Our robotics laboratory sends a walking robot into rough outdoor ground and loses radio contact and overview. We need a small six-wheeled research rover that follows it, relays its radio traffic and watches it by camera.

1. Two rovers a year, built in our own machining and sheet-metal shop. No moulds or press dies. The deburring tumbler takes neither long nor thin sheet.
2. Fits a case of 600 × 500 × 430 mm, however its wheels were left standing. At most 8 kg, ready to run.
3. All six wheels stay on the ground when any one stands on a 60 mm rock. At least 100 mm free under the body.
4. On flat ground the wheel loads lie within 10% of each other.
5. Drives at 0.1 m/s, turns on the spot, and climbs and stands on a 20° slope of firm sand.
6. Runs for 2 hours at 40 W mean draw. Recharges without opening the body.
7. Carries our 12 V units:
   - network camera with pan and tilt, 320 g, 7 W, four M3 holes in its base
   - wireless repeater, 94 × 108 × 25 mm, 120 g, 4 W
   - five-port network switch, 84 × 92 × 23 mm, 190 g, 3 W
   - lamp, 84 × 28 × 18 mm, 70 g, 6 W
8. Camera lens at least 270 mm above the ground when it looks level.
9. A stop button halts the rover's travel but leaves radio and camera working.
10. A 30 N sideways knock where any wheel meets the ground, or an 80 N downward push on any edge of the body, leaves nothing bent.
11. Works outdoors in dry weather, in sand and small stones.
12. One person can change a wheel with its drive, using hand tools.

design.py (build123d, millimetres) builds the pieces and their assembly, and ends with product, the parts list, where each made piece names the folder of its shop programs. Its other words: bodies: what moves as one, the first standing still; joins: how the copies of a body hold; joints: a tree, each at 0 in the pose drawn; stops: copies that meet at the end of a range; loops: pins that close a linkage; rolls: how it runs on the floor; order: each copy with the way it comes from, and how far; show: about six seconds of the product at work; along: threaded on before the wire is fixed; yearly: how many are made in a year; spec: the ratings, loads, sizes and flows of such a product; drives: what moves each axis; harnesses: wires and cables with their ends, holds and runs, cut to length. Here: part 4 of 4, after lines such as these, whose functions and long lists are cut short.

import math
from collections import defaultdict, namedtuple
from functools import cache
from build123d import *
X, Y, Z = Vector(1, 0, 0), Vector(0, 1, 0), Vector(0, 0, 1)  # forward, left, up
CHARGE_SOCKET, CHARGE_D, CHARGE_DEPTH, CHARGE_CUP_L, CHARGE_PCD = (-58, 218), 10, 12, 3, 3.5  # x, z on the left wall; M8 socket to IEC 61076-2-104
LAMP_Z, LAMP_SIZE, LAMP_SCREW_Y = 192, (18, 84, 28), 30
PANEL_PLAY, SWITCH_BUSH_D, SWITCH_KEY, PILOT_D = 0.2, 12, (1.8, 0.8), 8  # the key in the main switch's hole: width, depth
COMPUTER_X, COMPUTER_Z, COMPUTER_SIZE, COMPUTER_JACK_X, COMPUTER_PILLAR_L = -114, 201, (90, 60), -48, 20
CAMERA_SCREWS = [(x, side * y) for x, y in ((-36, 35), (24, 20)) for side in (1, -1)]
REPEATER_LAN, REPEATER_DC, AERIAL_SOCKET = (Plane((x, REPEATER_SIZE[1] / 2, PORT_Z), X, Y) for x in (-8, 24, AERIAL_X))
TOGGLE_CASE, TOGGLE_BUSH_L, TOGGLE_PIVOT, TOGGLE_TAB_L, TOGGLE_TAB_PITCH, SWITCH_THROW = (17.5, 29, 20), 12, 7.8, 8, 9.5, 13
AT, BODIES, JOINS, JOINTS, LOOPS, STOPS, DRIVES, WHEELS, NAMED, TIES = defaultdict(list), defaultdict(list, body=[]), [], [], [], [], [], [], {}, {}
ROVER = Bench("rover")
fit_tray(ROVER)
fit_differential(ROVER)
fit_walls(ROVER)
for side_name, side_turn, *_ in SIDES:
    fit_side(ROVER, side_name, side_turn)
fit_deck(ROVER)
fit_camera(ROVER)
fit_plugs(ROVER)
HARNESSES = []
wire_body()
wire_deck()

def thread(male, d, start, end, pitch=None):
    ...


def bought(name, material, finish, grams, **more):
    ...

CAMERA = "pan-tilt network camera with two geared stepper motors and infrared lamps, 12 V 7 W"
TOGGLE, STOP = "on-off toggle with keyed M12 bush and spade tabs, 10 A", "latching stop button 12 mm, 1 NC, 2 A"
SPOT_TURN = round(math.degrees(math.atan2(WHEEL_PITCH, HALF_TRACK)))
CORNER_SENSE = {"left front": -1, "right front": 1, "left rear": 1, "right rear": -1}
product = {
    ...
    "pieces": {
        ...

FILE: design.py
        "Mast screw": {"bought": "ISO7380 M5x12", "finish": "stainless steel"},
        "Wall screw M3x6": {"bought": "ISO7380 M3x6", "finish": "blackened steel"},
        "Wall screw M4x6": {"bought": "ISO7380 M4x6", "finish": "blackened steel"},
        "Clinch nut": {"bought": "CLINCH M3"},
        "Board standoff": {"bought": "STANDOFF M3x8"},
        "Computer pillar": bought("hexagon standoff M3 x 20, female-female", "aluminium", "aluminium", 1.1, threads=[thread(False, 3, (0, 0, 0), (0, 0, COMPUTER_PILLAR_L))]),
        "Deck board spacer": bought("spacer sleeve 3.2 x 6 x 4", "PA6", "black plastic", 0.1),
        "Slot nut": bought("slot nut M4 with spring-loaded ball, for profile 20 x 20, slot 6", "mild steel", "zinc steel", 2.4, threads=[thread(False, 4, (0, 0, 0.8), (0, 0, -3.7))]),
        "Profile cap": bought("end cap for profile 20 x 20", "PA6", "black plastic", 1.2),
        "Angle bracket": bought("cast angle bracket 20 x 20 for profile", "aluminium", "aluminium", 7),
        "Grommet": bought("rubber grommet for a 16 mm hole, 16 x 12, 1 mm panel", "rubber", "black rubber", 1.4, flexible=True),
        "Tie mount": bought("self-adhesive cable tie mount 12.5 x 12.5", "PA6", "white plastic", 0.3),
        "Main battery": bought("lithium polymer battery pack 14.8 V 4 Ah with protection circuit, cell balancer and thermistor", "wrapped cells", "blue plastic", 360),
        "Deck battery": bought("lithium polymer battery pack 14.8 V 4 Ah in a pouch, with protection circuit, cell balancer and thermistor", "wrapped cells", "black plastic", 380),
        "Battery strap": bought("hook-and-loop strap 16 x 200", "fabric", "black fabric", 2, flexible=True),
        "Battery pad": bought("self-adhesive foam pad 43 x 137", "foam", "black foam", 1),
        "Deck pad": bought("self-adhesive hook-and-loop pad 50 x 70", "fabric", "black fabric", 2),
        "Computer": bought("single-board computer 90 x 60, 5 V 2 W, Ethernet and I2C", "FR4", "green plastic", 45),
        "Repeater": bought("wireless repeater 12 V 4 W", "ABS", "#e6e4d4 plastic", 120, threads=[thread(True, 6.35, AERIAL_SOCKET.origin, AERIAL_SOCKET.origin + Y * 6, 0.706)]),
        "Aerial": bought("rod aerial 2.4 GHz, RP-SMA", "TPE", "black plastic", 9, threads=[thread(False, 6.35, (0, -11, 0), (0, -4.5, 0), 0.706)]),
        "Network switch": bought("five-port Ethernet switch 12 V 3 W", "steel", "#2f4583 paint", 190),
        "Camera base": bought(CAMERA, "ABS", "#b4b6bc plastic", 160, threads=[thread(False, 3, (x, y, 0), (x, y, -6)) for x, y in CAMERA_SCREWS]),
        "Camera yoke": bought(CAMERA, "ABS", "#d4d6da plastic", 90),
        "Camera head": bought(CAMERA, "ABS", "#d4d6da plastic", 70),
        "Lamp": bought("LED lamp 12 V 6 W with driver", "aluminium", "aluminium", 70, threads=[thread(False, 3, (x, 0, 0), (x, 0, 7.5)) for x in (LAMP_SCREW_Y, -LAMP_SCREW_Y)]),
        "Main switch": bought(TOGGLE, "brass", "nickel plated", 19.8, threads=[thread(True, SWITCH_BUSH_D, (0, 0, 0.5), (0, 0, TOGGLE_BUSH_L), 1)]),
        "Main switch lever": bought(TOGGLE, "brass", "chrome", 5.5),
        "Stop switch": bought(STOP, "PA6", "black plastic", 4, threads=[thread(True, 12, (0, 0, 0), (0, 0, -12), 0.75)]),
        "Stop button": bought(STOP, "PA6", "red plastic", 1),
        "Pilot lamp": bought("pilot lamp M8, 12 V 0.2 W, red LED", "brass", "chrome", 4.2, threads=[thread(True, PILOT_D, (0, 0, 0), (0, 0, -16), 0.75)]),
        "Charge socket": bought("M8 panel socket, 4 poles, female, solder cups, 3 A", "brass", "nickel plated", 6.3, threads=[thread(True, CHARGE_D, (0, 0, 0), (0, 0, -CHARGE_DEPTH), 0.75)]),
        "Charge socket nut": bought("thin panel nut M10x0.75, hexagon 12, 2.5 thick, brass", "brass", "nickel plated", 1, threads=[thread(False, CHARGE_D, (0, 0, 0), (0, 0, 2.5), 0.75)]),
        "Main switch nut": bought("thin panel nut M12x1, hexagon 14, 2 thick, brass", "brass", "nickel plated", 1, threads=[thread(False, 12, (0, 0, 0), (0, 0, 2), 1)]),
        "Stop switch nut": bought("thin panel nut M12x0.75, hexagon 14, 2 thick, brass", "brass", "nickel plated", 1, threads=[thread(False, 12, (0, 0, 0), (0, 0, 2), 0.75)]),
        "Pilot lamp nut": bought("thin panel nut M8x0.75, hexagon 10, 2 thick, brass", "brass", "nickel plated", 0.6, threads=[thread(False, 8, (0, 0, 0), (0, 0, 2), 0.75)]),
        "Red plug": bought("RJ45 plug with red boot", "PVC", "#ee4430 plastic", 2.5),
        "White plug": bought("RJ45 plug with white boot", "PVC", "white plastic", 2.5),
        "Grey plug": bought("RJ45 plug with grey boot", "PVC", "grey plastic", 2.5),
        "Power plug": bought("barrel plug 5.5 x 2.1", "PVC", "black plastic", 3),
    },
    "bodies": BODIES,
    "joins": JOINS,
    "joints": JOINTS,
    "loops": LOOPS,
    "stops": STOPS,
    "drives": DRIVES,
    "rolls": {"along": [1, 0, 0], "wheels": WHEELS},
    "order": ROVER.steps,

    # Rails. VBUS: two 14.8 V packs, each through a 10 A fuse and an ideal diode, then one 10 A fuse for both, the main switch and the shunt; 2.7 A mean, 10 A for 2 s.
    #   VM: from VBUS through the relay, a soft-start MOSFET and a 5 A fuse a side, 4.2 A peak, by the bus cables. +6V: a converter on each driver board, 3 A, 4 A peak.
    #   +12V: low-dropout converter on the power board behind a 4 A fuse, 1.7 of 3 A. +5V: converter there behind a 2 A fuse, 0.5 of 3 A.
    #   +3V3: a regulator on the power board and on each driver board, 0.1 A.
    #   CHARGE: a bench charger, 16.8 V 2 A, feeds the main pack by the socket in the left wall and a 3 A fuse. The deck pack is unplugged and charged at its own socket.
    # Six wheel motors: a DRV8871 each, chopped to 12 V and limited to 0.96 A; their encoders go to that side's controller; by each wheel's harness. No brakes: the bridges short the windings.
    # Four steering servos: +6V, 0.4 A steering on the spot and 2 A stalled, and a timer output of that side's controller; by the steering harnesses.
    # Stop button: in series with the relay's coil and the MOSFET's gate drive, by the stop harness; it cuts wheels and steering and leaves computer, radio and camera alive.
    # Pack voltage, current and body tilt: sensors on the power board, read over I2C by the computer harness.
    # Repeater, network switch and camera: +12V through a 2 A fuse on the power board and the deck board's four parallel sockets, 1.2 A in all, and a patch lead each.
    # Lamp and pilot lamp: +12V by their own leads.
    "harnesses": HARNESSES,
    "show": [
        {"move": {"roll": 150, "camera pan": -90}, "seconds": 1.5},
        {"move": {"left front bogie": 16, "right rear bogie": 16, "left body pivot": 4, "camera tilt": 60}, "seconds": 1},
        {"move": {"left front bogie": 0, "right rear bogie": 0, "left body pivot": -8}, "seconds": 1},
        {"move": {"left body pivot": 0, "camera pan": 90, "camera tilt": 0, "roll": 300}, "seconds": 1.5},
        {"move": {corner + " steering": sense * SPOT_TURN for corner, sense in CORNER_SENSE.items()}, "seconds": 1},
    ],
    "spec": {"grams": 7400, "size": [496, None, None], "volts": 14.8, "watts": 40, "run_hours": 2},
}
